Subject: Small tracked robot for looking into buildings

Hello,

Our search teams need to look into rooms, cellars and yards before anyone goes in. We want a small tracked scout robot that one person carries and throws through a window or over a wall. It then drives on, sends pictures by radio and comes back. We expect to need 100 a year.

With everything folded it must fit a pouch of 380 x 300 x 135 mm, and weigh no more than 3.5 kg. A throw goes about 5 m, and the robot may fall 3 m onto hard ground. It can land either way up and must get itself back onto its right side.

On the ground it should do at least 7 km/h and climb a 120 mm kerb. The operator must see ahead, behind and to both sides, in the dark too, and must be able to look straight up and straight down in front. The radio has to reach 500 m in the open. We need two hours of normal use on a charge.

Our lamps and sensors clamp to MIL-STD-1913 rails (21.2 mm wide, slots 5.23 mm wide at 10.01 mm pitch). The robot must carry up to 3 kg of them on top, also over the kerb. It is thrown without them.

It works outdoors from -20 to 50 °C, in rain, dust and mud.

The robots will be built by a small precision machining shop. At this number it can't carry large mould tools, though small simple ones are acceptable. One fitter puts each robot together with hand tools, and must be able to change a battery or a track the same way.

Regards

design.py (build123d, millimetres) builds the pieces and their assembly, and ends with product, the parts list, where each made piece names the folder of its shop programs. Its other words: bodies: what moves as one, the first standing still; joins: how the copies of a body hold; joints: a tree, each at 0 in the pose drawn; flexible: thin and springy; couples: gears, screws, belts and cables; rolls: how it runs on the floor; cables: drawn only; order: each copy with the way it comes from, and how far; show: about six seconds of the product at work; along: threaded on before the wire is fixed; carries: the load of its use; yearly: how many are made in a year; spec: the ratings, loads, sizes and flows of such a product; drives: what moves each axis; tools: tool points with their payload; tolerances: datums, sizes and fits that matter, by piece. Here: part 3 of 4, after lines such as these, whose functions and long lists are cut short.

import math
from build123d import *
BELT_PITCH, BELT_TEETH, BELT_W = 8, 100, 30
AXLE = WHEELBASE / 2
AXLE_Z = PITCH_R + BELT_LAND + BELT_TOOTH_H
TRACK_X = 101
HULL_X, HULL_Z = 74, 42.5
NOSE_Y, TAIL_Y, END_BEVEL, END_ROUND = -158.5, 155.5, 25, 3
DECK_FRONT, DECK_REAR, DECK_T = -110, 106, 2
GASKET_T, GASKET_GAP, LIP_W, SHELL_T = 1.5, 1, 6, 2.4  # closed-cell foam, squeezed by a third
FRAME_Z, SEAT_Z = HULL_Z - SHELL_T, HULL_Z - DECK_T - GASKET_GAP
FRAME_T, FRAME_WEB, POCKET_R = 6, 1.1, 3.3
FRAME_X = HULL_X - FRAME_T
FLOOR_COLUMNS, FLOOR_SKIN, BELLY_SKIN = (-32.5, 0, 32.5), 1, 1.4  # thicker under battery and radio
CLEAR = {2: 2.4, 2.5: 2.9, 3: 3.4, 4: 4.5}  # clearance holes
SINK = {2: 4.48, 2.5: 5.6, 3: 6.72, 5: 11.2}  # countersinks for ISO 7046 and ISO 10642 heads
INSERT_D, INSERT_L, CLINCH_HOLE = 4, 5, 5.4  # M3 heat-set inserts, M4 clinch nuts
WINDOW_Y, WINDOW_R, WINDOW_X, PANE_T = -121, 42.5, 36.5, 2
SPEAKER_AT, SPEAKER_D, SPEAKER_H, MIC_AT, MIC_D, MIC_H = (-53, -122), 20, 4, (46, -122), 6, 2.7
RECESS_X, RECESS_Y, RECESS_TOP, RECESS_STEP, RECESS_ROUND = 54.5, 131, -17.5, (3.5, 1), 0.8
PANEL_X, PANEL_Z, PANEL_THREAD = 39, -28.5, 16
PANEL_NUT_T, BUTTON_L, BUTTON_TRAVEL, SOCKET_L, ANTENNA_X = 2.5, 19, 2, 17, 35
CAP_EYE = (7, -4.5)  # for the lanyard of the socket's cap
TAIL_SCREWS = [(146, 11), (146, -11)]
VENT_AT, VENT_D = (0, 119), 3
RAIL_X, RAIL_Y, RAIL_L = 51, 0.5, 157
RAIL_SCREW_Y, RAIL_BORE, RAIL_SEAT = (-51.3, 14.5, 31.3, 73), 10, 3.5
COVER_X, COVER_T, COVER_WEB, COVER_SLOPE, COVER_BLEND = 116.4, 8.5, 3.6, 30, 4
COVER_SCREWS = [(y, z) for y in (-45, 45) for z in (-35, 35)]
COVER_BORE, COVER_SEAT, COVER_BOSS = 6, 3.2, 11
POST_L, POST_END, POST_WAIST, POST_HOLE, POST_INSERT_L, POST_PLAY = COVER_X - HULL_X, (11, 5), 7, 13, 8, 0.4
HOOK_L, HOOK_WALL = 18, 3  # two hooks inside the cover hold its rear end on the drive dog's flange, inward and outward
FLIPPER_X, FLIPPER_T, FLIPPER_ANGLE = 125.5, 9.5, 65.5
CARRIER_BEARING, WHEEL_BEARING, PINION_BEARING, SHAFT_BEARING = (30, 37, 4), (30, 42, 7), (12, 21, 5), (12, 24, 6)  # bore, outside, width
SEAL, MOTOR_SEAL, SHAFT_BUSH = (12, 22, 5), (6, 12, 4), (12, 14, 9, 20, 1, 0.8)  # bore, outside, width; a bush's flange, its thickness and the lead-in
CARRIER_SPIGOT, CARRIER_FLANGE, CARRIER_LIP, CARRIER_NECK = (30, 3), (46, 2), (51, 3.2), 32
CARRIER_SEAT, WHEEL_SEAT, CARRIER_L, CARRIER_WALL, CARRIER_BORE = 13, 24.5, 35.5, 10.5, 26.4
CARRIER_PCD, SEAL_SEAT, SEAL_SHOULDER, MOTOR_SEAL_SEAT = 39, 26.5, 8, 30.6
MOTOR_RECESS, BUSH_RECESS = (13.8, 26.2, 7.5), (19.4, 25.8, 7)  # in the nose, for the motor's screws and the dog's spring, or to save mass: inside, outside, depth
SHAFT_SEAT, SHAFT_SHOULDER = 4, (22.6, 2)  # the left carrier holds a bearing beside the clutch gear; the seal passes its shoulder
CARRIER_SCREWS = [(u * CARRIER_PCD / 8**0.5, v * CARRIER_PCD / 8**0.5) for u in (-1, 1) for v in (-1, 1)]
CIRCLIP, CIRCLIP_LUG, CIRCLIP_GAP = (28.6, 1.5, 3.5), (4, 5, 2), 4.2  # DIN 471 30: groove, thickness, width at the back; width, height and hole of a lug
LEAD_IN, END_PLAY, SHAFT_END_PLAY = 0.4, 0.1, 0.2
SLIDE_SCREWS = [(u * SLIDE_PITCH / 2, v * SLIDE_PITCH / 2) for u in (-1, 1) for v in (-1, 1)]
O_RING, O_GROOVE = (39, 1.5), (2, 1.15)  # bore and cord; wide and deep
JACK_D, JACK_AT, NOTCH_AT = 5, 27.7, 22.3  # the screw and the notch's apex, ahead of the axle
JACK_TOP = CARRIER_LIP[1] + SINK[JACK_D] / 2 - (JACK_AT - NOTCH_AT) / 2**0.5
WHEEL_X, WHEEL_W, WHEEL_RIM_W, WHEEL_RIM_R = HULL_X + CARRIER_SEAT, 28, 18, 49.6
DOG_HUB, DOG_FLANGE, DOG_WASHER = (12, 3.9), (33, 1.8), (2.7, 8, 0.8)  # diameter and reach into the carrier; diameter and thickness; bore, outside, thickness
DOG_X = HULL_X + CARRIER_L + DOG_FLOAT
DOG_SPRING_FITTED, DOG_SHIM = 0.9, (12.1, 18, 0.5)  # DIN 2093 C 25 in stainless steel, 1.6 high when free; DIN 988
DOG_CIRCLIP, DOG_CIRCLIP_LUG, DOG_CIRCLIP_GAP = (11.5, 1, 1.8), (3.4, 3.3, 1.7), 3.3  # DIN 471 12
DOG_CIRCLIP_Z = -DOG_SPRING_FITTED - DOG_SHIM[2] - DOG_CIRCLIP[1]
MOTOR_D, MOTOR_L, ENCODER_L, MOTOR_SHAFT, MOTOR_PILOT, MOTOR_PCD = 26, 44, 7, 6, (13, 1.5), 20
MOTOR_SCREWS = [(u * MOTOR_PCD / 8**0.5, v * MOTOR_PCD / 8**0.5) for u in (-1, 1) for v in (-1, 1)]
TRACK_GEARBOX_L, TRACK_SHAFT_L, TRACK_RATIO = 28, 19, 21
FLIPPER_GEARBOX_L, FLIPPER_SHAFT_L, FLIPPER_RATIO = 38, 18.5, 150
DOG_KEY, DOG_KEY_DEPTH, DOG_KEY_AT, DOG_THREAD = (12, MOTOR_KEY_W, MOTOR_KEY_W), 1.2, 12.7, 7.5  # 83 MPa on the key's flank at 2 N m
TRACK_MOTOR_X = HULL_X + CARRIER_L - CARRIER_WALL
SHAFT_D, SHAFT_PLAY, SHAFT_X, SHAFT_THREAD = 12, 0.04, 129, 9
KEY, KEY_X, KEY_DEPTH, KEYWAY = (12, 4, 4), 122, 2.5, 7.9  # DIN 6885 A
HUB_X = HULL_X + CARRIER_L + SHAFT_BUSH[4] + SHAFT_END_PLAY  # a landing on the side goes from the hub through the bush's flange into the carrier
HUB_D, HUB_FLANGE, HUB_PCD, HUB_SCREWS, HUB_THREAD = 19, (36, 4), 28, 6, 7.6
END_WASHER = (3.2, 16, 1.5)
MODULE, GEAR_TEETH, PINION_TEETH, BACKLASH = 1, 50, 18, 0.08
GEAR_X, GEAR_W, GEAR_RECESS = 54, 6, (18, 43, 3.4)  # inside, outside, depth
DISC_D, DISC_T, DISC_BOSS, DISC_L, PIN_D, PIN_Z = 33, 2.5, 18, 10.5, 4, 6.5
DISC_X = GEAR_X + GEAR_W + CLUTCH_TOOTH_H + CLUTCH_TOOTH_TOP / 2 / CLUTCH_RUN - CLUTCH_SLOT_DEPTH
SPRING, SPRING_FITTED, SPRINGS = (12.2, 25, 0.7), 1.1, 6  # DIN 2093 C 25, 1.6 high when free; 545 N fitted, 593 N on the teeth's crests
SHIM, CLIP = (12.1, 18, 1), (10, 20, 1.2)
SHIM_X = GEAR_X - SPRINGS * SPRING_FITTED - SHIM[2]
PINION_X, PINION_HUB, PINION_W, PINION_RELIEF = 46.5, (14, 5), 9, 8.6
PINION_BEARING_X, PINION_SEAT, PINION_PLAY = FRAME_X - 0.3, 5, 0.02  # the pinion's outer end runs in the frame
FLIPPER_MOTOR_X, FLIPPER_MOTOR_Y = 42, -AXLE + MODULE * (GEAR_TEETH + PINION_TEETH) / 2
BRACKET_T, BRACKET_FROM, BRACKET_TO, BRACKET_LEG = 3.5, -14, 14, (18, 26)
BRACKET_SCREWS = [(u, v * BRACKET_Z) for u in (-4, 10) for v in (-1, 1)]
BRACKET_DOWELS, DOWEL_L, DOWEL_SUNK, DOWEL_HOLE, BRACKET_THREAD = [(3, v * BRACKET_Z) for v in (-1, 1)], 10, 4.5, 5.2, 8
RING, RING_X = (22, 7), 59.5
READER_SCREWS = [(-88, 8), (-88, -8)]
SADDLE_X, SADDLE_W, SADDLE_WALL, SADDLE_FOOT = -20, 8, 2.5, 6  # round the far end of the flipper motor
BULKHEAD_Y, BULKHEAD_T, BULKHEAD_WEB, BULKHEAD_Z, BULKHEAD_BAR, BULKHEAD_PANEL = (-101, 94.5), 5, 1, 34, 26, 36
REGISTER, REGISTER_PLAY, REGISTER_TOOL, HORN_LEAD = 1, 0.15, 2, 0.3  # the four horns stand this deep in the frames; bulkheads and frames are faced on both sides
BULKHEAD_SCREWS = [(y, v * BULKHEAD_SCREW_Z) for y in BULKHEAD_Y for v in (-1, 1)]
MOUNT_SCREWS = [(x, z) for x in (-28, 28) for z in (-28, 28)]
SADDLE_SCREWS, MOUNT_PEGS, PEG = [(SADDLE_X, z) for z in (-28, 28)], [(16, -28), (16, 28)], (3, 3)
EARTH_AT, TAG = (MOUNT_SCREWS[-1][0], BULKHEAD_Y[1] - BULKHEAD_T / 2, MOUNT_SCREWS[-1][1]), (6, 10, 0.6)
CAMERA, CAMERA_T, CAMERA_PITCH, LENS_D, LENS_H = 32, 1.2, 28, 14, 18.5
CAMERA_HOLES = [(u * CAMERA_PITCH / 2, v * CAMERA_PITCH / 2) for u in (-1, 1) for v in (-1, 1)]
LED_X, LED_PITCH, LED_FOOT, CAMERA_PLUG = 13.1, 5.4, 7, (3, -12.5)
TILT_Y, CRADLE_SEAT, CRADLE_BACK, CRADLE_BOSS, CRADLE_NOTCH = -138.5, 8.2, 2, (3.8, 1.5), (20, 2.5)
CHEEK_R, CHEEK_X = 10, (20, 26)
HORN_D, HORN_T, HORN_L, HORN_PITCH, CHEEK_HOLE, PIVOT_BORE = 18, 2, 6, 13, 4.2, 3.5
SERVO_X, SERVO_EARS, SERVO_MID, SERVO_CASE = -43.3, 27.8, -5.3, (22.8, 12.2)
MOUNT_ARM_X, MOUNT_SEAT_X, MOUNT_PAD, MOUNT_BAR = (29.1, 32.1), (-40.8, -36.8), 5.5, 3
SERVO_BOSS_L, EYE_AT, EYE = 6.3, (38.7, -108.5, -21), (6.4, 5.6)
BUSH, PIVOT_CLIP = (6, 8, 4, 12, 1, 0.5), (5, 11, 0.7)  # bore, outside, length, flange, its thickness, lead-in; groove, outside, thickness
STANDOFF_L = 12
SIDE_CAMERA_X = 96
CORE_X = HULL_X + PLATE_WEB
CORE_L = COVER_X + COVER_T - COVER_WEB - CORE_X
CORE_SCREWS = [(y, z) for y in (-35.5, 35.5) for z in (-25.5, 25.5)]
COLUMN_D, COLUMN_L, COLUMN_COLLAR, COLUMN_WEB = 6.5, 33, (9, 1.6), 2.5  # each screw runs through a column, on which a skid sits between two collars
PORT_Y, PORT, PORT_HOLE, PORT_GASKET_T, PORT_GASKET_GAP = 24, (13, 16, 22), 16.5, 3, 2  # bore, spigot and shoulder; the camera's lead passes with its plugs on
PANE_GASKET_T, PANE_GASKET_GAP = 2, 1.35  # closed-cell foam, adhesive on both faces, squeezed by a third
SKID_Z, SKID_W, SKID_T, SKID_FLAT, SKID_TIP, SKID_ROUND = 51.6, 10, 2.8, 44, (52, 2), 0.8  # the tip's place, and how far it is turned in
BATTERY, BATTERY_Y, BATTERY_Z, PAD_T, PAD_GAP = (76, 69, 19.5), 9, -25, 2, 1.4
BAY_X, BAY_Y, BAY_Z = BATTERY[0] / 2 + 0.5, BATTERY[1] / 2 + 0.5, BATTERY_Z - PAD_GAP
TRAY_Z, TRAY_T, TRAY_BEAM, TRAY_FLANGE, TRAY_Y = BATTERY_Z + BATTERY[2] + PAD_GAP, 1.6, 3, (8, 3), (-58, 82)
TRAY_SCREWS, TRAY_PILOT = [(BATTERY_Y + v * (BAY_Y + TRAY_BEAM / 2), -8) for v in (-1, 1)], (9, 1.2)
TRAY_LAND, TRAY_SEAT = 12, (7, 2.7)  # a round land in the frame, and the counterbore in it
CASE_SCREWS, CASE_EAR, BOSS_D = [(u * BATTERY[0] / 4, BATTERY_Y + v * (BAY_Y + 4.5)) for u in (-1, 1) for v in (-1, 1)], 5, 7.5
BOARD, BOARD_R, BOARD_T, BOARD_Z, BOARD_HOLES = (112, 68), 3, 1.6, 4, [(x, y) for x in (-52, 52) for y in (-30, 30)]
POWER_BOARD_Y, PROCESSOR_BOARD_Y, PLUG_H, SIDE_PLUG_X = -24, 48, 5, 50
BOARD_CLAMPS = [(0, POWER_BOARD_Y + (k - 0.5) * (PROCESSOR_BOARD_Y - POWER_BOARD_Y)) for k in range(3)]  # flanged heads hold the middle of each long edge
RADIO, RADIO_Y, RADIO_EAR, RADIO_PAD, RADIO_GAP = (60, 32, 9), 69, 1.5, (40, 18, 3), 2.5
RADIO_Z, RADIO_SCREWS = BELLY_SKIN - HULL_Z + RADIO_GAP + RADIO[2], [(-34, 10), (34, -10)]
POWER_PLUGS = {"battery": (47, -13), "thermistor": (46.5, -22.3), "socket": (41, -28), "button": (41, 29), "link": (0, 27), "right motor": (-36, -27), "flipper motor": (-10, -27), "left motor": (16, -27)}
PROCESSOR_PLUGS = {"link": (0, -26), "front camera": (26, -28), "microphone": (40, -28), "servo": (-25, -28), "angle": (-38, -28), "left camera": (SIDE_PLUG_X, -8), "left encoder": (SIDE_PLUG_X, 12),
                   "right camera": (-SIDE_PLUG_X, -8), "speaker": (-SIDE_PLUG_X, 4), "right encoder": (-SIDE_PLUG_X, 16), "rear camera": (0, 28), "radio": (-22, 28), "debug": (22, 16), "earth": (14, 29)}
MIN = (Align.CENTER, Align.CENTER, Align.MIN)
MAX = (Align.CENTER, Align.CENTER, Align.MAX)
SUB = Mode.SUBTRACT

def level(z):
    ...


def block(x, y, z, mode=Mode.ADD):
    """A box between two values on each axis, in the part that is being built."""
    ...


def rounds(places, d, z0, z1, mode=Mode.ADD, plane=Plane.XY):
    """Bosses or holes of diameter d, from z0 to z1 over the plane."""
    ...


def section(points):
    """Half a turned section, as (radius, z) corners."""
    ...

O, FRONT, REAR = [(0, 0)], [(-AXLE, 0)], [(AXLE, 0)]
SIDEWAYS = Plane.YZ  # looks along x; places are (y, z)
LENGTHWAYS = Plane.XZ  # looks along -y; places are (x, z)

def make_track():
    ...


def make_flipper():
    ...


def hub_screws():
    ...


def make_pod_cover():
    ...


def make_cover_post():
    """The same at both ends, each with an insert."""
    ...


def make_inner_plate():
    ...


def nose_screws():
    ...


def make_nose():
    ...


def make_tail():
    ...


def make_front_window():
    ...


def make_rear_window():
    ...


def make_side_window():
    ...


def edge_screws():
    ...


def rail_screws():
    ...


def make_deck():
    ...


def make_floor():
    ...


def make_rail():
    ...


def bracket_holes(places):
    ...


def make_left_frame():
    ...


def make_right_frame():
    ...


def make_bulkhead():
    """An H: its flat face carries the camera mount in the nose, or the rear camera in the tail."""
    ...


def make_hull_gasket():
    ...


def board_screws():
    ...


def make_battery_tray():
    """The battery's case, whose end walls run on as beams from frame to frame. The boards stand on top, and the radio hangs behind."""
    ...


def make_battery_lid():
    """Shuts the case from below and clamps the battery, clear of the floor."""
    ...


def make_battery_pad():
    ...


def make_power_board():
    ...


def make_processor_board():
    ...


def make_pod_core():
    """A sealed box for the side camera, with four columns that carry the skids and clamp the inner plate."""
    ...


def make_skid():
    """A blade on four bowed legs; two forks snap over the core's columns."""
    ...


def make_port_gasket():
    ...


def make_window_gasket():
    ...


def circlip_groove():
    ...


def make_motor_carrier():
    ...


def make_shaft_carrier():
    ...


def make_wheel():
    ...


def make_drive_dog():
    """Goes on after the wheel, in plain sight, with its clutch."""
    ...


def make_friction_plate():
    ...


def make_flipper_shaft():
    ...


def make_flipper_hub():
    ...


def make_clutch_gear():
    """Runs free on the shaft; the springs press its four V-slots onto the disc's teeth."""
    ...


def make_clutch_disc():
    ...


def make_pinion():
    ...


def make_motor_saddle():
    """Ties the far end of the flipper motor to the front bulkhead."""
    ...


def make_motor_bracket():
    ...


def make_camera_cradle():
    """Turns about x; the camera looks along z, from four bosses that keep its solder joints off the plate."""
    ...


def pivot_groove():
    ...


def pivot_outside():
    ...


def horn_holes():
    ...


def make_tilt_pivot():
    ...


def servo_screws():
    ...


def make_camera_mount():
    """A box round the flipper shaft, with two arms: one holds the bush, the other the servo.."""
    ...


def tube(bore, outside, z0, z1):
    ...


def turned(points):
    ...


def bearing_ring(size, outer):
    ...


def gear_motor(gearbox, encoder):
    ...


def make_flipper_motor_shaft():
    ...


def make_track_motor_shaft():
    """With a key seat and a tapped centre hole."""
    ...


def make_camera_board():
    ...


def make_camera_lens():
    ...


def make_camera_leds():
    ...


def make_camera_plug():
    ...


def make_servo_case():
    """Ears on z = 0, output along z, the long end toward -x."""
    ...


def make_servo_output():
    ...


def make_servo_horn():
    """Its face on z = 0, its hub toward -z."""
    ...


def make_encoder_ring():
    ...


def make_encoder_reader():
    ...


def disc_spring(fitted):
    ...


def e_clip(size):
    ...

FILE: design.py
def shaft_circlip(size, lug, gap):
    (groove, t, back), (wide, high, hole) = size, lug
    r, across = groove / 2, (gap + wide) / 2
    with BuildPart() as ring:
        with BuildSketch():
            with Locations((0, 0.2 * back)):
                Circle(r + 0.8 * back)
            with Locations((-across, -0.6 * r), (across, -0.6 * r)):
                Rectangle(wide, r + high, align=(Align.CENTER, Align.MAX))
            Circle(r + high, mode=Mode.INTERSECT)
            Circle(r, mode=SUB)
            Rectangle(gap, r + 2 * high, align=(Align.CENTER, Align.MAX), mode=SUB)
            fillet(vertices(), 0.15 * back)
        extrude(amount=t)
        rounds([(u * across, -math.sqrt((r + high - hole)**2 - across**2)) for u in (-1, 1)], hole, 0, t, SUB)
    return ring.part


def lip_seal(size):
    r, out, w = size[0] / 2, size[1] / 2, size[2]
    k = (out - r) / 5
    return turned([(r + k, w), (out, w), (out, 0), (out - 1.2 * k, 0), (out - 1.2 * k, w - 1.4), (r + 1.8 * k, w - 1.4), (r + 1.6 * k, 0.4), (r + 0.7 * k, 0.4), (r - 0.1, 1.3), (r + 0.9 * k, w - 1.4)])


def key(size):
    with BuildPart() as part:
        with BuildSketch(SIDEWAYS):
            SlotOverall(*size[:2], rotation=90)
        extrude(amount=size[2])
    return part.part


def flanged_bush(size):
    """The flange's underside is on z = 0, and the body goes down."""
    bore, outside, length, flange, t, lead = size
    with BuildPart() as bush:
        rounds(O, outside, t - length, t)
        chamfer(bush.edges().sort_by(Axis.Z)[0], lead, lead * math.tan(math.radians(30)), reference=bush.faces().filter_by(GeomType.CYLINDER)[0])
        rounds(O, flange, 0, t)
        rounds(O, bore, -length, length, SUB)
        chamfer(bush.edges().filter_by(GeomType.CIRCLE).group_by(Axis.Z)[-1].sort_by(SortBy.RADIUS)[0], 0.3 * t)
        fillet(bush.edges().filter_by(GeomType.CIRCLE).group_by(Axis.Z)[-1].sort_by(SortBy.RADIUS)[-1], 0.2 * t)
    return bush.part


def make_o_ring():
    with BuildPart() as ring:
        Torus(sum(O_RING) / 2, O_RING[1] / 2)
    return ring.part


def make_battery():
    with BuildPart() as pack:
        with BuildSketch(LENGTHWAYS):
            with Locations((0, BATTERY[2] / 2)):
                RectangleRounded(BATTERY[0], BATTERY[2], 7)
        extrude(amount=BATTERY[1] / 2, both=True)
    return pack.part


def make_radio():
    with BuildPart() as radio:
        Box(*RADIO, align=MAX)
        for x, y in RADIO_SCREWS:
            block((0, x + math.copysign(4, x)), (y - 4, y + 4), (-RADIO_EAR, 0))
        rounds(RADIO_SCREWS, CLEAR[3], -RADIO_EAR, 0, SUB)
    return radio.part


def make_thermal_pad():
    with BuildPart() as pad:
        Box(*RADIO_PAD, align=MIN)
    return pad.part


def make_earth_tag():
    d, length, t = TAG
    with BuildPart() as tag:
        rounds(O, d, 0, t)
        block((-1.5, 1.5), (-length, 0), (0, t))
        block((-1.5, 1.5), (-length, 4 - length), (0, 2.4))
        rounds(O, 3.2, 0, t, SUB)
    return tag.part


def make_antenna():
    with BuildPart() as film:
        Box(45, 14, 0.5, align=MAX)
    return film.part


def make_button_body():
    r = PANEL_THREAD / 2
    return turned([(0, -BUTTON_L), (r - 1.5, -BUTTON_L), (r - 1.5, -9), (r, -9), (r, 0), (r + 1, 0), (r + 1, 1.2), (r + 0.2, 2), (6.05, 2), (6.05, -3), (0, -3)])


def make_button():
    return tube(0, 12, BUTTON_TRAVEL - 3, 2.3)


def make_socket():
    r = PANEL_THREAD / 2
    return turned([(0, -SOCKET_L), (r - 2, -SOCKET_L), (r - 2, -9), (r, -9), (r, 0), (r + 1, 0), (r + 1, 2), (r - 1, 3), (6, 3), (6, 11), (4.5, 11), (4.5, 4), (0, 4)])


def make_socket_cap():
    with BuildPart() as cap:
        revolve(section([(6, 3), (7.3, 3), (7.3, 16.5), (6.8, 17), (5.5, 17), (5.5, 15.5), (2.6, 15.5), (2.6, 17), (1.2, 17), (1.2, 16), (0, 16), (0, 11.5), (6, 11.5)]), Axis.Z)
        with Locations((0, 0, 9)), PolarLocations(7.5, 16):
            Cylinder(0.55, 7, align=MIN, mode=SUB)
        rounds([CAP_EYE], 5, 15.2, 17)
        rounds([CAP_EYE], 2, 15.2, 17, SUB)
    return cap.part


def make_clinch_nut():
    return turned([(2, -0.9), (2.7, -0.9), (2.7, 0), (3.95, 0), (3.95, 2), (2, 2)])


def hexagon(flats, length, bore, deep, stud=0):
    with BuildPart() as part:
        with BuildSketch():
            RegularPolygon(flats / 2, 6, major_radius=False)
        extrude(amount=length)
        rounds(O, bore, length - deep, length, SUB)
        if stud:
            rounds(O, bore, -stud, 0)
    return part.part


def screw(head, d, length):
    """Head "cap", "button", "flange", "pan", "sunk", "cross" (sunk, with a cross recess) or "set"; the shank points to -z."""
    r, tip = d / 2, [(0, -length), (d / 2 - 0.12 * d, -length), (d / 2, 0.12 * d - length)]
    if head in ("sunk", "cross"):
        top, outline = 0, [(r, r - SINK[d] / 2), (SINK[d] / 2, 0)]
    elif head == "set":
        top, outline = 0, [(r, 0)]
    else:
        wide, top = {"cap": (0.917 * d, d), "button": (0.95 * d, 0.55 * d), "flange": (1.15 * d, 0.55 * d), "pan": (0.96 * d, 0.8 * d)}[head]
        outline = [(r, 0), (wide, 0), (wide, 0.9 * top), (0.9 * wide, top)] if head == "cap" else [(r, 0), (wide, 0), (wide, 0.3 * top), (0.8 * wide, 0.75 * top), (0.45 * wide, top)]
    with BuildPart() as part:
        revolve(section([*tip, *outline, (0, top)]), Axis.Z)
        with BuildSketch(level(top)):
            if head in ("cross", "pan"):
                Rectangle(1.1 * d, 0.24 * d)
                Rectangle(0.24 * d, 1.1 * d)
            else:
                RegularPolygon({"cap": 0.417, "set": 0.25}.get(head, 0.32) * d, 6, major_radius=False)
        extrude(amount=-0.42 * d, mode=SUB)
    return part.part


# ---------------------------------------------------------------- assembly
def hull(x=0, y=0, z=0, turn=(0, 0, 0)):
    """A place in the hull, measured from the axle line."""
    return Location((x, y, AXLE_Z + z), turn)


def side(s, x, y=0, z=0, turn=0):
    """A place x out on the left (1) or right (-1) side, turned about the axle's direction."""
    return hull(s * x, y, z, (turn, 0, 0)) * Plane((0, 0, 0), (0, 1, 0), (s, 0, 0)).location


def both(x, places=O, turn=0):
    """The same places on the left, then on the right."""
    return [side(s, x, y, z, turn) for s in SIDES for y, z in places]


def on(frames, places, z, turn=(0, 0, 0)):
    return [frame * Location((u, v, z), turn) for frame in frames for u, v in places]


def axle(x, s=1):
    """A place on the flipper shaft, x to the left of the middle, facing left (1) or right (-1)."""
    return side(s, s * x, -AXLE, 0, FLIPPER_ANGLE)


SIDES = (1, -1)
UNDER, AHEAD, ASTERN, ACROSS, BACK = (0, 180, 0), (90, 0, 0), (-90, 0, 0), (0, 90, 0), (0, -90, 0)
PINION_ANGLE = 180 + 180 / PINION_TEETH - FLIPPER_ANGLE * GEAR_TEETH / PINION_TEETH
REAR_CAMERA_Y = BULKHEAD_Y[1] + BULKHEAD_T / 2 + STANDOFF_L
ANTENNA_Z = HULL_Z - END_BEVEL / 2 - SHELL_T / 2**0.5
ANTENNA_Y = TAIL_Y - HULL_Z + ANTENNA_Z

if __name__ == "__main__":
    track, flipper, cover, plate, rail, pane = make_track(), make_flipper(), make_pod_cover(), make_inner_plate(), make_rail(), make_side_window()
    bulkhead, gasket, pad, core, pane_gasket, wheel = make_bulkhead(), make_hull_gasket(), make_battery_pad(), make_pod_core(), make_window_gasket(), make_wheel()
    motor_carrier, shaft_carrier, dog, hub, spring, port_gasket = make_motor_carrier(), make_shaft_carrier(), make_drive_dog(), make_flipper_hub(), disc_spring(SPRING_FITTED), make_port_gasket()
    hub_key, dog_key, dog_washer, circlip, o_ring = key(KEY), key(DOG_KEY), tube(*DOG_WASHER[:2], 0, DOG_WASHER[2]), shaft_circlip(CIRCLIP, CIRCLIP_LUG, CIRCLIP_GAP), make_o_ring()
    friction_plate, dog_spring, dog_shim = make_friction_plate(), disc_spring(DOG_SPRING_FITTED), tube(*DOG_SHIM[:2], 0, DOG_SHIM[2])
    dog_circlip = shaft_circlip(DOG_CIRCLIP, DOG_CIRCLIP_LUG, DOG_CIRCLIP_GAP)
    skid, post, long_insert = make_skid(), make_cover_post(), tube(3, INSERT_D, -POST_INSERT_L, 0)
    seal, motor_seal, bush = lip_seal(SEAL), lip_seal(MOTOR_SEAL), flanged_bush(SHAFT_BUSH)
    camera, lens, leds, plug, antenna = make_camera_board(), make_camera_lens(), make_camera_leds(), make_camera_plug(), make_antenna()
    track_motor, track_shaft = gear_motor(TRACK_GEARBOX_L, ENCODER_L), make_track_motor_shaft()
    thin_inner, thin_outer, main_inner, main_outer = [bearing_ring(size, outer) for size in (CARRIER_BEARING, WHEEL_BEARING) for outer in (False, True)]
    insert, dowel, washer, clinch = tube(3, INSERT_D, -INSERT_L, 0), tube(0, 3, 0, DOWEL_L), tube(*END_WASHER[:2], 0, END_WASHER[2]), make_clinch_nut()
    standoff, panel_nut = hexagon(4, STANDOFF_L, 2, 5, stud=3), hexagon(19, PANEL_NUT_T, PANEL_THREAD, PANEL_NUT_T)
    cap_3x8, cap_3x10, button_3x6, button_4x8 = screw("cap", 3, 8), screw("cap", 3, 10), screw("button", 3, 6), screw("button", 4, 8)
    cross_25x8, sunk_2x6, sunk_25x8, sunk_25x10, sunk_25x12 = screw("cross", 2.5, 8), screw("sunk", 2, 6), screw("sunk", 2.5, 8), screw("sunk", 2.5, 10), screw("sunk", 2.5, 12)
    sunk_3x10, sunk_3x12, pan_2x4, tapping, set_3x4 = screw("sunk", 3, 10), screw("sunk", 3, 12), screw("pan", 2, 4), screw("pan", 2.2, 6.5), screw("set", 3, 4)
    sealing_3x6, flange_3x6, button_3x10, jack = screw("pan", 3, 6), screw("flange", 3, 6), screw("button", 3, 10), screw("sunk", JACK_D, 12)
    cap_3x40, button_3x12, button_25x6 = screw("cap", 3, 40), screw("button", 3, 12), screw("button", 2.5, 6)

    deck, floor, cradle = hull(z=HULL_Z - DECK_T), hull(z=DECK_T - HULL_Z, turn=UNDER), hull(y=TILT_Y, turn=AHEAD)
    cameras = [cradle * Pos(0, 0, -CRADLE_SEAT), hull(y=REAR_CAMERA_Y, turn=ASTERN) * Rot(0, 0, 180), side(1, SIDE_CAMERA_X), side(-1, SIDE_CAMERA_X, turn=180)]  # all upright
    track_motors, dogs, hubs = both(TRACK_MOTOR_X, REAR), both(DOG_X, REAR), both(HUB_X, FRONT, FLIPPER_ANGLE)
    flipper_motor, pinion, servo = side(1, FLIPPER_MOTOR_X, FLIPPER_MOTOR_Y), side(1, PINION_X, FLIPPER_MOTOR_Y, 0, PINION_ANGLE), side(1, SERVO_X, TILT_Y, 0, 90)
    button, socket = [hull(s * PANEL_X, RECESS_Y, PANEL_Z, ASTERN) for s in SIDES]
    earth, wheels = hull(*EARTH_AT, AHEAD) * Rot(0, 0, -90), both(WHEEL_X, REAR) + both(WHEEL_X, FRONT)
    radio, grip = hull(y=RADIO_Y, z=RADIO_Z), (MOTOR_SHAFT - 0.02) / 2

    assembly = Compound(children=[
        side(1, FRAME_X) * make_left_frame(),  # Left frame-1
        side(-1, FRAME_X) * make_right_frame(),  # Right frame-1
        hull(y=BULKHEAD_Y[0] + BULKHEAD_T / 2, turn=AHEAD) * bulkhead,  # Bulkhead-1
        hull(y=BULKHEAD_Y[1] - BULKHEAD_T / 2, turn=ASTERN) * bulkhead,  # Bulkhead-2
        *[place * sunk_25x10 for place in both(HULL_X, BULKHEAD_SCREWS)],  # Bulkhead screw
        deck * make_deck(),  # Deck-1
        floor * make_floor(),  # Floor-1
        *[place * gasket for place in on([deck, floor], O, -GASKET_GAP)],  # Hull gasket
        *[place * cross_25x8 for place in on([deck, floor], edge_screws(), DECK_T)],  # Lid screw
        *[hull(s * RAIL_X, RAIL_Y, HULL_Z) * rail for s in SIDES],  # Rail
        *[place * button_4x8 for place in on([deck], rail_screws(), DECK_T + RAIL_SEAT)],  # Rail screw
        *[place * clinch for place in on([deck], rail_screws(), 0, UNDER)],  # Rail nut

        hull() * make_nose(),  # Nose-1
        hull(y=WINDOW_Y) * make_front_window(),  # Front window-1
        *[place * cross_25x8 for place in on([deck, floor], nose_screws(), DECK_T)],  # Nose screw
        hull(*SPEAKER_AT, -FRAME_Z) * tube(0, SPEAKER_D, 0, SPEAKER_H),  # Speaker-1
        hull(*MIC_AT, -FRAME_Z) * tube(0, MIC_D, 0, MIC_H),  # Microphone-1
        hull() * make_tail(),  # Tail-1
        hull(y=TAIL_Y - SHELL_T, turn=ASTERN) * make_rear_window(),  # Rear window-1
        *[place * insert for place in both(FRAME_X - END_PLAY, TAIL_SCREWS)],  # Tail insert
        *[place * sealing_3x6 for place in both(FRAME_X + FRAME_WEB, TAIL_SCREWS)],  # Tail screw
        hull(*VENT_AT, -FRAME_Z) * tube(0, 3 * VENT_D, 0, 0.3),  # Vent membrane-1
        *[hull(s * ANTENNA_X, ANTENNA_Y, ANTENNA_Z, (-45, 0, 0)) * antenna for s in SIDES],  # Antenna
        button * make_button_body(),  # Power switch-1
        button * make_button(),  # Power button-1
        socket * make_socket(),  # Charging socket-1
        socket * make_socket_cap(),  # Socket cap-1
        *[place * panel_nut for place in on([button, socket], O, -SHELL_T - PANEL_NUT_T)],  # Panel nut

        hull() * make_battery_tray(),  # Battery tray-1
        *[place * insert for place in both(FRAME_X + TRAY_PILOT[1] - END_PLAY, TRAY_SCREWS)],  # Tray insert
        *[place * sealing_3x6 for place in both(FRAME_X + TRAY_SEAT[1], TRAY_SCREWS)],  # Tray screw
        hull(y=BATTERY_Y, z=BATTERY_Z) * make_battery(),  # Battery-1
        *[hull(y=BATTERY_Y, z=z) * pad for z in (TRAY_Z - PAD_T, BAY_Z)],  # Battery pad
        hull() * make_battery_lid(),  # Battery lid-1
        *[place * insert for place in on([hull()], CASE_SCREWS, BAY_Z, UNDER)],  # Case insert
        *[place * button_3x10 for place in on([hull()], CASE_SCREWS, BAY_Z - CASE_EAR, UNDER)],  # Case screw
        hull(y=POWER_BOARD_Y, z=BOARD_Z) * make_power_board(),  # Power board-1
        hull(y=PROCESSOR_BOARD_Y, z=BOARD_Z) * make_processor_board(),  # Processor board-1
        *[place * insert for place in on([hull()], board_screws() + BOARD_CLAMPS, BOARD_Z)],  # Board insert
        *[place * button_3x6 for place in on([hull()], board_screws(), BOARD_Z + BOARD_T)],  # Board screw
        *[place * flange_3x6 for place in on([hull()], BOARD_CLAMPS, BOARD_Z + BOARD_T)],  # Board edge screw
        radio * make_radio(),  # Radio-1
        hull(y=RADIO_Y, z=BELLY_SKIN - HULL_Z) * make_thermal_pad(),  # Thermal pad-1
        earth * make_earth_tag(),  # Earth tag-1
        earth * Pos(0, 0, TAG[2]) * screw("button", 3, 5),  # Earth screw-1
        *[place * insert for place in on([radio], RADIO_SCREWS, 0, UNDER)],  # Radio insert
        *[place * button_3x6 for place in on([radio], RADIO_SCREWS, -RADIO_EAR, UNDER)],  # Radio screw

        *[place * plate for place in both(HULL_X)],  # Inner plate
        *[place * core for place in both(CORE_X)],  # Pod core
        *[place * cap_3x40 for place in both(CORE_X + COLUMN_L, CORE_SCREWS)],  # Core screw
        *[side(s, TRACK_X - SKID_W / 2, turn=turn - 90 * s) * skid for s in SIDES for turn in (90, 270)],  # Skid
        *[place * post for place in both(HULL_X, COVER_SCREWS)],  # Cover post
        *[place * long_insert for foot in both(HULL_X, COVER_SCREWS) for place in (foot * Rot(*UNDER), foot * Pos(0, 0, POST_L))],  # Post insert

        *[place * button_3x12 for place in on(both(FRAME_X, COVER_SCREWS), O, 0, UNDER)],  # Post screw
        *[place * port_gasket for place in both(FRAME_X + FRAME_WEB + PORT_GASKET_GAP - PORT_GASKET_T, [(PORT_Y, 0)])],  # Port gasket
        *[place * pane_gasket for place in both(CORE_X + CORE_L - PANE_T - PANE_GASKET_GAP)],  # Window gasket
        *[place * pane for place in both(CORE_X + CORE_L - PANE_T)],  # Side window
        *[place * cover for place in both(COVER_X)],  # Pod cover
        *[place * cap_3x8 for place in both(COVER_X + COVER_SEAT, COVER_SCREWS)],  # Cover screw

        *[place * motor_carrier for place in both(HULL_X, REAR)],  # Motor carrier
        *[place * shaft_carrier for place in both(HULL_X, FRONT)],  # Shaft carrier
        *[place * o_ring for place in both(HULL_X + O_GROOVE[1] - O_RING[1] / 2, REAR)],  # Carrier O-ring
        *[place * cap_3x10 for place in on(both(HULL_X, FRONT), CARRIER_SCREWS, CARRIER_LIP[1]) + on(both(HULL_X, REAR), SLIDE_SCREWS, CARRIER_LIP[1])],  # Carrier screw
        *[place * jack for place in both(HULL_X + JACK_TOP, [(AXLE - JACK_AT, 0)])],  # Jack screw
        *[place * track_motor for place in track_motors],  # Track motor
        *[place * track_shaft for place in track_motors],  # Track motor shaft
        *[place * sunk_25x8 for place in on(track_motors, MOTOR_SCREWS, CARRIER_WALL - MOTOR_RECESS[2])],  # Track motor screw
        *[place * motor_seal for place in both(HULL_X + MOTOR_SEAL_SEAT - MOTOR_SEAL[2], REAR)],  # Motor seal
        *[place * dog_key for place in on(track_motors, [(MOTOR_SHAFT / 2 - DOG_KEY_DEPTH, 0)], DOG_KEY_AT)],  # Dog key
        *[place * dog for place in dogs],  # Drive dog
        *[place * friction_plate for place in dogs],  # Friction plate
        *[place * dog_spring for place in on(dogs, O, 0, UNDER)],  # Dog spring
        *[place * dog_shim for place in on(dogs, O, DOG_CIRCLIP_Z + DOG_CIRCLIP[1])],  # Dog shim
        *[place * dog_circlip for place in on(dogs, O, DOG_CIRCLIP_Z)],  # Dog circlip
        *[place * dog_washer for place in on(track_motors, O, TRACK_SHAFT_L)],  # Dog washer
        *[place * button_25x6 for place in on(track_motors, O, TRACK_SHAFT_L + DOG_WASHER[2])],  # Dog screw
        *[place * wheel for place in wheels[:2]],  # Drive wheel
        *[place * wheel for place in wheels[2:]],  # Idler wheel
        *[place * thin_inner for place in wheels],  # Carrier bearing inner
        *[place * thin_outer for place in wheels],  # Carrier bearing outer
        *[place * main_inner for place in on(wheels, O, WHEEL_SEAT - CARRIER_SEAT)],  # Wheel bearing inner
        *[place * main_outer for place in on(wheels, O, WHEEL_SEAT - CARRIER_SEAT)],  # Wheel bearing outer
        *[place * circlip for place in on(wheels, O, circlip_groove()[0] - CARRIER_SEAT)],  # Wheel circlip
        *[place * track for place in both(TRACK_X - BELT_W / 2)],  # Track belt

        axle(0) * make_flipper_shaft(),  # Flipper shaft-1
        *[place * bush for place in both(HULL_X + CARRIER_L, FRONT)],  # Shaft bush
        *[place * seal for place in both(HULL_X + SEAL_SEAT - SEAL[2], FRONT)],  # Shaft seal
        axle(HULL_X + SHAFT_SEAT - SHAFT_BEARING[2]) * bearing_ring(SHAFT_BEARING, False),  # Shaft bearing inner-1
        axle(HULL_X + SHAFT_SEAT - SHAFT_BEARING[2]) * bearing_ring(SHAFT_BEARING, True),  # Shaft bearing outer-1
        *[place * hub_key for place in on(both(KEY_X, FRONT, FLIPPER_ANGLE), [(SHAFT_D / 2 - KEY_DEPTH, 0)], 0)],  # Hub key
        *[place * hub for place in hubs],  # Flipper hub
        *[place * flipper for place in both(FLIPPER_X, FRONT, FLIPPER_ANGLE)],  # Flipper
        *[place * sunk_3x10 for place in on(hubs, hub_screws(), FLIPPER_X - HUB_X - HUB_FLANGE[1], UNDER)],  # Hub screw
        *[place * washer for place in both(SHAFT_X, FRONT)],  # End washer
        *[place * cap_3x8 for place in both(SHAFT_X + END_WASHER[2], FRONT)],  # End screw
        axle(SHIM_X - CLIP[2]) * e_clip(CLIP),  # Clutch clip-1
        axle(SHIM_X) * tube(*SHIM[:2], 0, SHIM[2]),  # Clutch shim-1
        *[axle(GEAR_X - (k + 1 - k % 2) * SPRING_FITTED, -1 if k % 2 else 1) * spring for k in range(SPRINGS)],  # Disc spring
        axle(GEAR_X) * make_clutch_gear(),  # Clutch gear-1
        axle(DISC_X) * make_clutch_disc(),  # Clutch disc-1
        axle(DISC_X + PIN_Z) * Rot(*ACROSS) * tube(PIN_D - 1.6, PIN_D, -DISC_BOSS / 2, DISC_BOSS / 2),  # Clutch pin-1
        axle(-RING_X, -1) * make_encoder_ring(),  # Encoder ring-1
        axle(-RING_X - RING[1] / 2, -1) * Location(((SHAFT_D - SHAFT_PLAY) / 2 + 4, 0, 0), ACROSS) * set_3x4,  # Ring set screw-1
        side(-1, FRAME_X) * make_encoder_reader(),  # Encoder reader-1
        *[place * sunk_25x12 for place in on([side(-1, FRAME_X)], READER_SCREWS, -RING[1], UNDER)],  # Reader screw
        flipper_motor * make_motor_bracket(),  # Motor bracket-1
        *[side(1, HULL_X, y, z) * sunk_3x12 for y, z in bracket_holes(BRACKET_SCREWS)],  # Bracket screw
        *[side(1, FRAME_X - DOWEL_SUNK, y, z) * dowel for y, z in bracket_holes(BRACKET_DOWELS)],  # Bracket dowel
        flipper_motor * gear_motor(FLIPPER_GEARBOX_L, 0),  # Flipper motor-1
        pinion * Pos(0, 0, FLIPPER_MOTOR_X - PINION_X) * make_flipper_motor_shaft(),  # Flipper motor shaft-1
        *[place * sunk_25x8 for place in on([flipper_motor], MOTOR_SCREWS, BRACKET_T)],  # Motor screw
        hull() * make_motor_saddle(),  # Motor saddle-1
        *[hull(x, BULKHEAD_Y[0] + BULKHEAD_T / 2 + SADDLE_FOOT, z, ASTERN) * cap_3x10 for x, z in SADDLE_SCREWS],  # Saddle screw
        pinion * make_pinion(),  # Pinion-1
        side(1, PINION_BEARING_X, FLIPPER_MOTOR_Y) * bearing_ring(PINION_BEARING, False),  # Pinion bearing inner-1
        side(1, PINION_BEARING_X, FLIPPER_MOTOR_Y) * bearing_ring(PINION_BEARING, True),  # Pinion bearing outer-1
        pinion * Location((-grip - 4, 0, PINION_HUB[1] / 2), BACK) * set_3x4,  # Pinion set screw-1

        hull() * make_camera_mount(),  # Camera mount-1
        *[hull(x, BULKHEAD_Y[0] - BULKHEAD_T / 2 - MOUNT_PAD, z, AHEAD) * cap_3x10 for x, z in MOUNT_SCREWS],  # Mount screw
        side(-1, -MOUNT_ARM_X[0], TILT_Y) * flanged_bush(BUSH),  # Tilt bush-1
        servo * make_servo_case(),  # Tilt servo-1
        servo * make_servo_output(),  # Tilt servo output-1
        *[side(-1, -SERVO_X, y, z) * screw("pan", 2.2, 9.5) for y, z in servo_screws()],  # Servo screw
        cradle * make_camera_cradle(),  # Camera cradle-1
        side(1, -CHEEK_X[1], TILT_Y, 0, 90) * make_servo_horn(),  # Servo horn-1
        side(1, -CHEEK_X[1], TILT_Y) * screw("cap", 2, 8),  # Horn screw-1
        side(1, CHEEK_X[1], TILT_Y, 0, 90) * make_tilt_pivot(),  # Tilt pivot-1
        side(1, CHEEK_X[1] + pivot_groove()[0], TILT_Y) * e_clip(PIVOT_CLIP),  # Pivot clip-1
        *[place * sunk_2x6 for place in on(both(CHEEK_X[1], [(TILT_Y, 0)], 90), horn_holes(), HORN_T)],  # Cheek screw
        *[place * camera for place in cameras],  # Camera
        *[place * lens for place in on(cameras, O, CAMERA_T)],  # Camera lens
        *[place * leds for place in on(cameras, [(-LED_X, 0), (LED_X, 0)], CAMERA_T)],  # Camera LEDs
        *[place * plug for place in on(cameras, [CAMERA_PLUG], CAMERA_T)],  # Camera plug
        *[place * pan_2x4 for place in on(cameras[:2], CAMERA_HOLES, CAMERA_T)],  # Camera screw
        *[place * tapping for place in on(cameras[2:], CAMERA_HOLES, CAMERA_T)],  # Side camera screw
        *[place * standoff for place in on(cameras[1:2], CAMERA_HOLES, -STANDOFF_L)],  # Camera standoff
    ])


# ---------------------------------------------------------------- product
def made(folder, material, finish):
    return {"folder": folder, "material": material, "finish": finish}


def bought(name, material, finish, grams, *threads):
    return {"bought": name, "material": material, "finish": finish, "grams": grams, **({"threads": list(threads)} if threads else {})}


def thread(male, d, pitch, z0, z1, at=(0, 0)):
    return {"male": male, "d": d, "pitch": pitch, "from": [*at, z0], "to": [*at, z1]}


def standard(name, finish="blackened steel"):
    return {"bought": name, "finish": finish, "material": "brass" if finish == "brass" else STAINLESS}


def copies(name, count=1, batch=0):
    """The names of one batch of a piece's copies; batch 0 is on the left, 1 on the right."""
    return [f"{name}-{batch * count + k + 1}" for k in range(count)]


def one(batch, *names):
    return [f"{name}-{batch + 1}" for name in names]


def point(x, y, z=0):
    return [x, y, AXLE_Z + z]


def put(names, way=None, travel=30):
    return {"put": names, "from": list(way), "travel": travel} if way else {"put": names}


def group(name, way, travel, *steps):
    """Steps that are done aside, and the step that brings them in; without a travel, the way is a path of several moves."""
    last = put(["@" + name], way, travel) if travel else {"put": ["@" + name], "path": way}
    return [{"group": name, "steps": [s for step in steps for s in (step if isinstance(step, list) else [step])]}, last]


def camera_unit(k):
    return one(k, "Camera", "Camera lens", "Camera plug") + copies("Camera LEDs", 2, k)


def turned_way(degrees):
    return 0, math.cos(math.radians(degrees)), math.sin(math.radians(degrees))


LEFT, RIGHT, UP, DOWN, FORE, AFT = (1, 0, 0), (-1, 0, 0), (0, 0, 1), (0, 0, -1), (0, -1, 0), (0, 1, 0)
OUT, IN, HAND = (LEFT, RIGHT), (RIGHT, LEFT), ("left", "right")
TRACK_CLUTCH = ("Friction plate", "Dog spring", "Dog shim", "Dog circlip")


def post_steps(k):
    posts = [group(f"post {n + 1}", OUT[k], 30, put(one(n, "Cover post")), put(one(2 * n, "Post insert"), IN[k]), put(one(2 * n + 1, "Post insert"), OUT[k])) for n in range(4 * k, 4 * k + 4)]
    return [*[step for steps in posts for step in steps], put(copies("Post screw", 4, k), IN[k], 15)]


def shaft_carrier_steps(k):
    bearing = [] if k else [put(one(0, "Shaft bearing inner", "Shaft bearing outer"), RIGHT)]
    return [put(one(k, "Inner plate"), OUT[k], 60),
            *group(f"{HAND[k]} shaft carrier", OUT[k], 70, put(one(k, "Shaft carrier")), put(one(k, "Shaft seal"), IN[k], 40), put(one(k, "Shaft bush"), OUT[k]), bearing),
            put(copies("Carrier screw", 4, k), OUT[k], 50)]


def track_drive_steps(k):
    return [*group(f"{HAND[k]} track drive", OUT[k], 80, put(one(k, "Motor carrier")), put(one(k, "Carrier O-ring"), IN[k]), put(one(k, "Motor seal"), IN[k], 40),
                   put(one(k, "Track motor", "Track motor shaft"), IN[k], 60), put(copies("Track motor screw", 4, k), OUT[k]), {"put": one(k, "Dog key"), "path": [[0, DOG_KEY_DEPTH + 0.3, 0], [20 * SIDES[k], 0, 0]]}),
            put(copies("Carrier screw", 4, 2 + k) + one(k, "Jack screw"), OUT[k], 50)]


def wheel_steps(name, k, batch):
    return [*group(f"{HAND[k]} {name.lower()}", OUT[k], 60, put(one(k, name)), put(one(batch, "Carrier bearing inner", "Carrier bearing outer"), IN[k]),
                   put(one(batch, "Wheel bearing inner", "Wheel bearing outer"), OUT[k])), put(one(batch, "Wheel circlip"), OUT[k])]


def pod_steps(k):
    out = OUT[k]
    return [*group(f"{HAND[k]} pod core", out, 60, put(one(k, "Pod core")), put(one(2 * k, "Skid"), UP, 15), put(one(2 * k + 1, "Skid"), DOWN, 15), put(one(k, "Port gasket"), IN[k]), put(camera_unit(2 + k), out, 40),
                   put(copies("Side camera screw", 4, k), out, 40), put(one(k, "Window gasket"), out), put(one(k, "Side window"), out)),
            put(copies("Core screw", 4, k), out, 60), *wheel_steps("Drive wheel", k, k),
            *group(f"{HAND[k]} drive dog", out, 30, put(one(k, "Drive dog")), [put(one(k, name), IN[k]) for name in TRACK_CLUTCH]), put(one(k, "Dog washer"), out), put(one(k, "Dog screw"), out),
            *wheel_steps("Idler wheel", k, 2 + k), put(one(k, "Track belt"), out, 50), put(one(k, "Hub key"), turned_way(FLIPPER_ANGLE), 10),
            {"put": one(k, "Pod cover"), "path": [[0, -HOOK_L - 1.3, 0], [40 * SIDES[k], 0, 0]]}, put(copies("Cover screw", 4, k), out),
            *group(f"{HAND[k]} flipper", out, 40, put(one(k, "Flipper")), put(one(k, "End washer"), IN[k]), put(one(k, "Flipper hub"), IN[k]), put(copies("Hub screw", HUB_SCREWS, k), IN[k])),
            put(one(k, "End screw"), out)]


# Screws that pass the hull's wall, the shaft carriers and the dowels are set in a sealant that stays soft; tail and tray screws have an O-ring under the head. Gears and the flipper's clutch are greased.
# Each track clutch is stacked dry on its dog; a sleeve in a hand press pushes the circlip down until it snaps into its groove.
# The motor carrier stays loose and forward until its belt is on. Then, with a key through the wheel's spokes, the jack screw is turned in to 100 N a span and the four carrier screws are tightened.
# Each cover is laid on ahead of its place and slid aft, so that its hooks pass behind the dog's flange.
ORDER = [
    put(["Left frame-1"]), *post_steps(0), *shaft_carrier_steps(0),
    *group("flipper shaft", RIGHT, 120, put(["Flipper shaft-1"]), put(["Clutch clip-1"], turned_way(FLIPPER_ANGLE + 180)),
           [put([name], LEFT, 100) for name in ["Clutch shim-1", *copies("Disc spring", SPRINGS)[::-1], "Clutch gear-1", "Clutch disc-1"]],
           put(["Clutch pin-1"], turned_way(FLIPPER_ANGLE)), put(["Encoder ring-1"], RIGHT, 80), put(["Ring set screw-1"], turned_way(FLIPPER_ANGLE))),
    {"put": ["Bulkhead-1"], "path": [[-REGISTER - 0.5, 0, 0], [0, 40, 0]]}, put(["Bulkhead-2"], RIGHT), put(copies("Bulkhead screw", 4, 0), LEFT), put(["Earth tag-1"], FORE), put(["Earth screw-1"], FORE),
    *group("flipper drive", [[DOWEL_SUNK - DOWEL_L - 0.5, 0, 0], [0, 40, 0]], None, put(["Motor bracket-1"]), put(copies("Bracket dowel", 2), LEFT), put(["Flipper motor-1", "Flipper motor shaft-1"], RIGHT), put(copies("Motor screw", 4), LEFT, 40),
           group("pinion", LEFT, 30, put(["Pinion-1"]), put(one(0, "Pinion bearing inner", "Pinion bearing outer"), LEFT)), put(["Pinion set screw-1"], turned_way(PINION_ANGLE + 180), 8)),
    put(copies("Bracket screw", 4), LEFT), put(["Motor saddle-1"], RIGHT, 60), put(copies("Saddle screw", 2), AFT),
    *group("tray", [[-TRAY_PILOT[1] - 2, 0, 0], [0, 0, -60]], None, put(["Battery tray-1"]), put(copies("Tray insert", 2, 0), LEFT), put(copies("Tray insert", 2, 1), RIGHT), put(copies("Board insert", 11), UP),
           put(copies("Radio insert", 2) + copies("Case insert", 4), DOWN), put(["Battery pad-1"], DOWN)),
    put(copies("Tray screw", 2, 0), LEFT),
    *group("right frame", RIGHT, 80, put(["Right frame-1"]), post_steps(1), put(["Encoder reader-1"], LEFT), put(copies("Reader screw", 2), LEFT)),
    put(copies("Bulkhead screw", 4, 1) + copies("Tray screw", 2, 1), RIGHT), *shaft_carrier_steps(1), *track_drive_steps(0), *track_drive_steps(1),
    put(copies("Camera standoff", 4), AFT), put(camera_unit(1), AFT), put(copies("Camera screw", 4, 1), AFT),
    *group("tail", AFT, 70, put(["Tail-1"]), put(copies("Tail insert", 2, 0), LEFT), put(copies("Tail insert", 2, 1), RIGHT), put(["Rear window-1"], FORE, 60), put(["Vent membrane-1"], UP, 10),
           put(copies("Antenna", 2), FORE, 60), put(["Power switch-1", "Power button-1"], AFT, 50), put(["Charging socket-1"], AFT, 50), {"put": copies("Panel nut", 2), "path": [[0, 2 - BUTTON_L, 0], [0, 0, 5], [0, -20, 0]]}, put(["Socket cap-1"], AFT)),
    put(copies("Tail screw", 2, 0), LEFT), put(copies("Tail screw", 2, 1), RIGHT),
    *group("camera mount", FORE, 60, put(["Camera mount-1"]), put(["Tilt bush-1"], RIGHT, 10),
           group("cradle", [[HORN_T - pivot_outside()[-1][1] - 0.1, 0, 0], [0, -40, 0]], None, put(["Camera cradle-1"]), put(["Tilt pivot-1"], LEFT), put(["Servo horn-1"], RIGHT),
                 put(copies("Cheek screw", 2, 0), LEFT), put(copies("Cheek screw", 2, 1), RIGHT)), put(["Pivot clip-1"], FORE, 15),
           put(["Tilt servo-1", "Tilt servo output-1"], RIGHT), put(copies("Servo screw", 2), RIGHT), {"put": ["Horn screw-1"], "path": [[18, 0, 0], [0, -30, 0]]},
           put(camera_unit(0), FORE), put(copies("Camera screw", 4, 0), FORE)),
    put(copies("Mount screw", 4), FORE),
    *group("nose", FORE, 70, put(["Nose-1"]), put(["Front window-1"], FORE, 50), put(["Speaker-1", "Microphone-1"], UP, 10)),
    put(copies("Nose screw", 2, 0), UP), put(copies("Nose screw", 2, 1), DOWN),
    *pod_steps(0), *pod_steps(1),
    put(["Power board-1", "Processor board-1"], UP, 70), put(copies("Board screw", 8) + copies("Board edge screw", 3), UP, 70), put(["Radio-1"], DOWN, 50), put(copies("Radio screw", 2), DOWN, 50),
    put(["Battery-1"], DOWN, 50), *group("battery lid", DOWN, 40, put(["Battery lid-1"]), put(["Battery pad-2"], UP)), put(copies("Case screw", 4), DOWN, 40), put(["Hull gasket-2"], DOWN),
    *group("floor", DOWN, 30, put(["Floor-1"]), put(["Thermal pad-1"], UP)), put(copies("Lid screw", 6, 1), DOWN), put(["Hull gasket-1"], UP),
    *group("deck", UP, 30, put(["Deck-1"]), put(copies("Rail nut", 8), DOWN), put(copies("Rail", 2), UP), put(copies("Rail screw", 8), UP)), put(copies("Lid screw", 6, 0), UP)]


def lead(d, colour, corners, first="hull"):
    """A cable through corners in the hull, each rounded to three and a half diameters."""
    p = [Vector(point(*corner)) for corner in corners]
    marks = [(p[0], p[1] - p[0])]
    for a, b, c in zip(p, p[1:], p[2:]):
        cut = min(3.5 * d * math.tan(math.radians((b - a).get_angle(c - b)) / 2), *[0.49 * leg.length * (2 if end in (p[0], p[-1]) else 1) for leg, end in ((b - a, a), (c - b, c))])
        marks += [(b - (b - a).normalized() * cut, b - a), (b + (c - b).normalized() * cut, c - b)]
    marks.append((p[-1], p[-1] - p[-2]))
    return {"d": d, "finish": f"{colour} plastic", "through": [[first if k == 0 else "hull", list(at), list(way.normalized())] for k, (at, way) in enumerate(marks)]}


def leads(d, colours, step, corners, first="hull"):
    """Wires side by side, each a step on from the last; a corner may bring a step of its own."""
    return [lead(d, colour, [[v + (k - (len(colours) - 1) / 2) * u for v, u in zip((x, y, z), own or step)] for x, y, z, *own in corners], first) for k, colour in enumerate(colours)]


def to_plug(plugs, name, z, pitch=2):
    """The last two corners of a cable that comes down from the height z into a board's plug, one wire to each pin. Plugs at the sides stand lengthways."""
    x, y = plugs[name]
    y += POWER_BOARD_Y if plugs is POWER_PLUGS else PROCESSOR_BOARD_Y
    step = (0, pitch, 0) if abs(x) == SIDE_PLUG_X else (pitch, 0, 0)
    return [(x, y, z, *step), (x, y, BOARD_Z + BOARD_T + PLUG_H, *step)]


PAIR, VIDEO, SENSOR = ("red", "black"), ("red", "yellow", "orange", "black"), ("red", "white", "blue", "black")
PLUG_X, PLUG_Z = CAMERA_PLUG
PLUG_TOP, XT30_AT = CAMERA_T + 2, (POWER_PLUGS["battery"][0], POWER_PLUGS["battery"][1] + POWER_BOARD_Y)
RADIO_BACK, MOTOR_BACK = (RADIO_Y + RADIO[1] / 2, RADIO_Z - RADIO[2] / 2 + 1), TRACK_MOTOR_X - TRACK_GEARBOX_L - MOTOR_L - ENCODER_L
LANYARD = [(-22, RECESS_Y, -22), (-27.5, RECESS_Y + 7, -54), (CAP_EYE[0] - PANEL_X + 1.5, RECESS_Y + 15.2, PANEL_Z - CAP_EYE[1])]
NTC_AT = POWER_PLUGS["thermistor"][0], POWER_PLUGS["thermistor"][1] + POWER_BOARD_Y

# Supply rails
#   VM   14.4 V (12 to 16.8), 12 A peak: battery, XT30 plug under the power board (reached with the floor off), 15 A fuse, main transistor. The tail button holds its gate, so it cuts all drives.
#   +5V  3 A from a step-down converter on VM: cameras, lamps, servo, encoders, radio, amplifier.   +3V3  0.3 A from +5V: controller, gyro.
# Loads
#   Track motors, 4.1 A each and 9.8 A peak, and the flipper motor, 2 A: a bridge of four transistors with a shunt for each on the power board; red and black pair.
#   The 12 A are the battery's: a bridge draws its motor's current times its duty, so both tracks have their peak torque up to 61% duty (2 x 9.8 x 0.61 = 12 A),
#   which is a slow walk; faster than that the controller holds the sum at 12 A. Shorted windings brake.
#   Track encoders, flipper encoder: timer inputs of the processor board; four wires each.   Tilt servo: a timer output; three wires.
#   Four cameras with their lamps: video switch and lamp switch of the processor board; four wires each.
#   Radio: serial port, video and sound of the processor board; seven wires, and two coaxial leads to the antennas.   Speaker, microphone: a pair each.
#   Charging socket: three wires; plus through a 3 A fuse, minus, and the pack's thermistor. The outside charger (16.8 V, 2 A) sees the pack's voltage, and charges only from 0 to 45 C.
#   Link: 20-way ribbon between the boards.
#   Hull: a green wire from the processor board's ground to a tag under a screw of its own in the rear bulkhead.
CABLES = [
    *leads(2.2, PAIR, (0, -5, 0), [(BATTERY[0] / 2, -12, -20), (60, -12, -20, -2, -2, 0), (60, XT30_AT[1], -29, -2, -4, 0), (*XT30_AT, -29), (*XT30_AT, BOARD_Z - 11)]),
    *leads(0.8, ("white", "black"), (0, 0.9, 0), [(BATTERY[0] / 2, -4, -20), (65, -4, -20, 0.6, 0.6, 0), (65, NTC_AT[1], -22, 0.6, -0.6, 0), (*NTC_AT, -22, 2, -0.9, 0), (*NTC_AT, BOARD_Z - PLUG_H, 2, 0, 0)]),

    *[wire for s, name in zip(SIDES, HAND) for wire in leads(1.6, PAIR, (1.3 * s, 1.3, 0), [(s * (MOTOR_BACK + 10), AXLE, MOTOR_D / 2), (s * (MOTOR_BACK + 10), AXLE, 22), (s * 47, AXLE, 22), (s * 47, 84, 22),
                                                                                         (s * 32, 50, 35), (s * 32, -25, 35), *to_plug(POWER_PLUGS, f"{name} motor", 28, 3.96)])],
    *[wire for s, name in zip(SIDES, HAND) for wire in leads(0.8, SENSOR, (0.7 * s, 0.7, 0), [(s * (MOTOR_BACK + 3), AXLE, MOTOR_D / 2), (s * (MOTOR_BACK + 3), AXLE, 17.5), (s * 38, AXLE + 7, 17.5), (s * 54, AXLE, 17.5),
                                                                                           (s * 54, 84, 18), *to_plug(PROCESSOR_PLUGS, f"{name} encoder", 25)])],
    *leads(1.6, PAIR, (0, 1.3, 1.3), [(-40, FLIPPER_MOTOR_Y, 0), (-48, FLIPPER_MOTOR_Y, 0), (-48, FLIPPER_MOTOR_Y, 31), (-22, -66, 31), *to_plug(POWER_PLUGS, "flipper motor", 27, 3.96)]),
    *leads(0.8, SENSOR, (0.9, 0, 0), [(-64.5, READER_SCREWS[0][0] + 4, 0), (-64.5, -72, 0), (-62, -46, 27), (-62, 2, 27), *to_plug(PROCESSOR_PLUGS, "angle", 27)]),
    *leads(1, ("brown", "red", "orange"), (1.1, 0, 0), [(-55, TILT_Y, 6.1), (-55, TILT_Y, 20), (-55, -85, 20), (-55, -60, 32), (-55, -20, 32), *to_plug(PROCESSOR_PLUGS, "servo", 31)]),
    *leads(0.9, VIDEO, (1, 0, 0), [(PLUG_X, TILT_Y + CRADLE_SEAT - PLUG_TOP, PLUG_Z), (PLUG_X, -144, PLUG_Z), (PLUG_X, -148, -26), (18, -136, -31), (EYE_AT[0], -124, -22), (EYE_AT[0], -112, -20),
                                   (EYE_AT[0], -62, -20), (34, -62, 23), (30, -10, 23), *to_plug(PROCESSOR_PLUGS, "front camera", 23)], "camera"),
    *leads(0.9, VIDEO, (1, 0, 0), [(-PLUG_X, REAR_CAMERA_Y + PLUG_TOP, PLUG_Z), (-PLUG_X, 122, PLUG_Z), (-PLUG_X, 122, -21), (-PLUG_X, 105, -21), (-41, 101, -19), (-41, 87, -19),
                                   (-38, 87, 21), *to_plug(PROCESSOR_PLUGS, "rear camera", 21)]),
    *[wire for s, name in zip(SIDES, HAND) for wire in leads(0.9, VIDEO, (0, 1, 0), [(s * (SIDE_CAMERA_X + PLUG_TOP), s * PLUG_X, PLUG_Z), (s * 110, s * PLUG_X, PLUG_Z), (s * 110, 22, -13), (s * 100, PORT_Y + 3, -4),
                                                                                    (s * 88, PORT_Y, 0), (s * 60, PORT_Y, 0), (s * 60, PORT_Y + 6, 22), *to_plug(PROCESSOR_PLUGS, f"{name} camera", 22)])],
    *leads(1.2, PAIR, (1.4, 0, 0), [(PANEL_X, RECESS_Y - BUTTON_L, PANEL_Z), (PANEL_X, 104, PANEL_Z), (62, 100, -14), (64, 76, 9), (64, 14, 9), (60, 8, 21), *to_plug(POWER_PLUGS, "button", 21)]),
    *leads(1.4, ("red", "white", "black"), (1.6, 0, 0), [(-PANEL_X, RECESS_Y - SOCKET_L, PANEL_Z), (-PANEL_X, 106, PANEL_Z), (-62, 100, -14), (-64, 76, 9), (-64, 6, 9), (-62, -6, 20), (-50, -14, 20),
                                                         (24, -36, 20), *to_plug(POWER_PLUGS, "socket", 20, 2.5)]),
    *leads(0.8, ("red", "white", "blue", "yellow", "green", "orange", "black"), (0.9, 0, 0), [(-12, *RADIO_BACK), (-12, 89, RADIO_BACK[1]), (-22, 89, 19), *to_plug(PROCESSOR_PLUGS, "radio", 19)]),
    *[lead(1.13, "black", [(s * 24, *RADIO_BACK), (s * 24, 89.5, RADIO_BACK[1]), (s * 58, 88, -20), (s * 58, 88, 22), (s * 58, 122, 22), (s * 52, ANTENNA_Y - 0.5, ANTENNA_Z - 0.5)]) for s in SIDES],
    *leads(0.8, PAIR, (0.9, 0, 0), [(*MIC_AT, MIC_H - FRAME_Z), (*MIC_AT, -28), (EYE_AT[0], -115, -22.3), (EYE_AT[0], -61, -22.3), (52, -61, 18), (54, -8, 18), *to_plug(PROCESSOR_PLUGS, "microphone", 18)]),
    *leads(0.9, PAIR, (1, 0, 0), [(*SPEAKER_AT, SPEAKER_H - FRAME_Z), (*SPEAKER_AT, -27), (-53, -106, -20), (-53, -64, -20), (-57, -64, 17), (-57, 40, 17), *to_plug(PROCESSOR_PLUGS, "speaker", 17)]),
    *leads(1, ["red"] + 19 * ["grey"], (1.27, 0, 0), to_plug(POWER_PLUGS, "link", 23, 1.27)[::-1] + to_plug(PROCESSOR_PLUGS, "link", 23, 1.27)),
    *leads(1.2, ["green"], (0, 0, 0), [(EARTH_AT[0] - TAG[1], EARTH_AT[1] - 1.2, EARTH_AT[2]), (10, EARTH_AT[1] - 1.2, EARTH_AT[2]), *to_plug(PROCESSOR_PLUGS, "earth", EARTH_AT[2])]),
    lead(0.8, "black", LANYARD), *[lead(2.6, "black", [[u + k * (v - u) for u, v in zip(end, LANYARD[1])] for k in (0.35, 0.7)]) for end in LANYARD[::2]],  # the cap's lanyard and its two sleeves
]

ALLOY, HARD_ALLOY, GEAR_STEEL, BLACK, ANODISED = "aluminium 6061-T6", "aluminium 7075-T6", "alloy steel 42CrMo4", "#1c1c1c plastic", "#222322 anodised aluminium"
BLACKENED, STAINLESS, SPRING_STAINLESS = "blackened steel", "stainless steel 304", "stainless spring steel 301"
TRACK_MOTOR = f"planetary gear motor 26 mm, 14.4 V 40 W, {TRACK_RATIO}:1, 440 rpm, with encoder and suppression capacitors"
FLIPPER_MOTOR = f"planetary gear motor 26 mm, 14.4 V 20 W, {FLIPPER_RATIO}:1, with suppression capacitors"
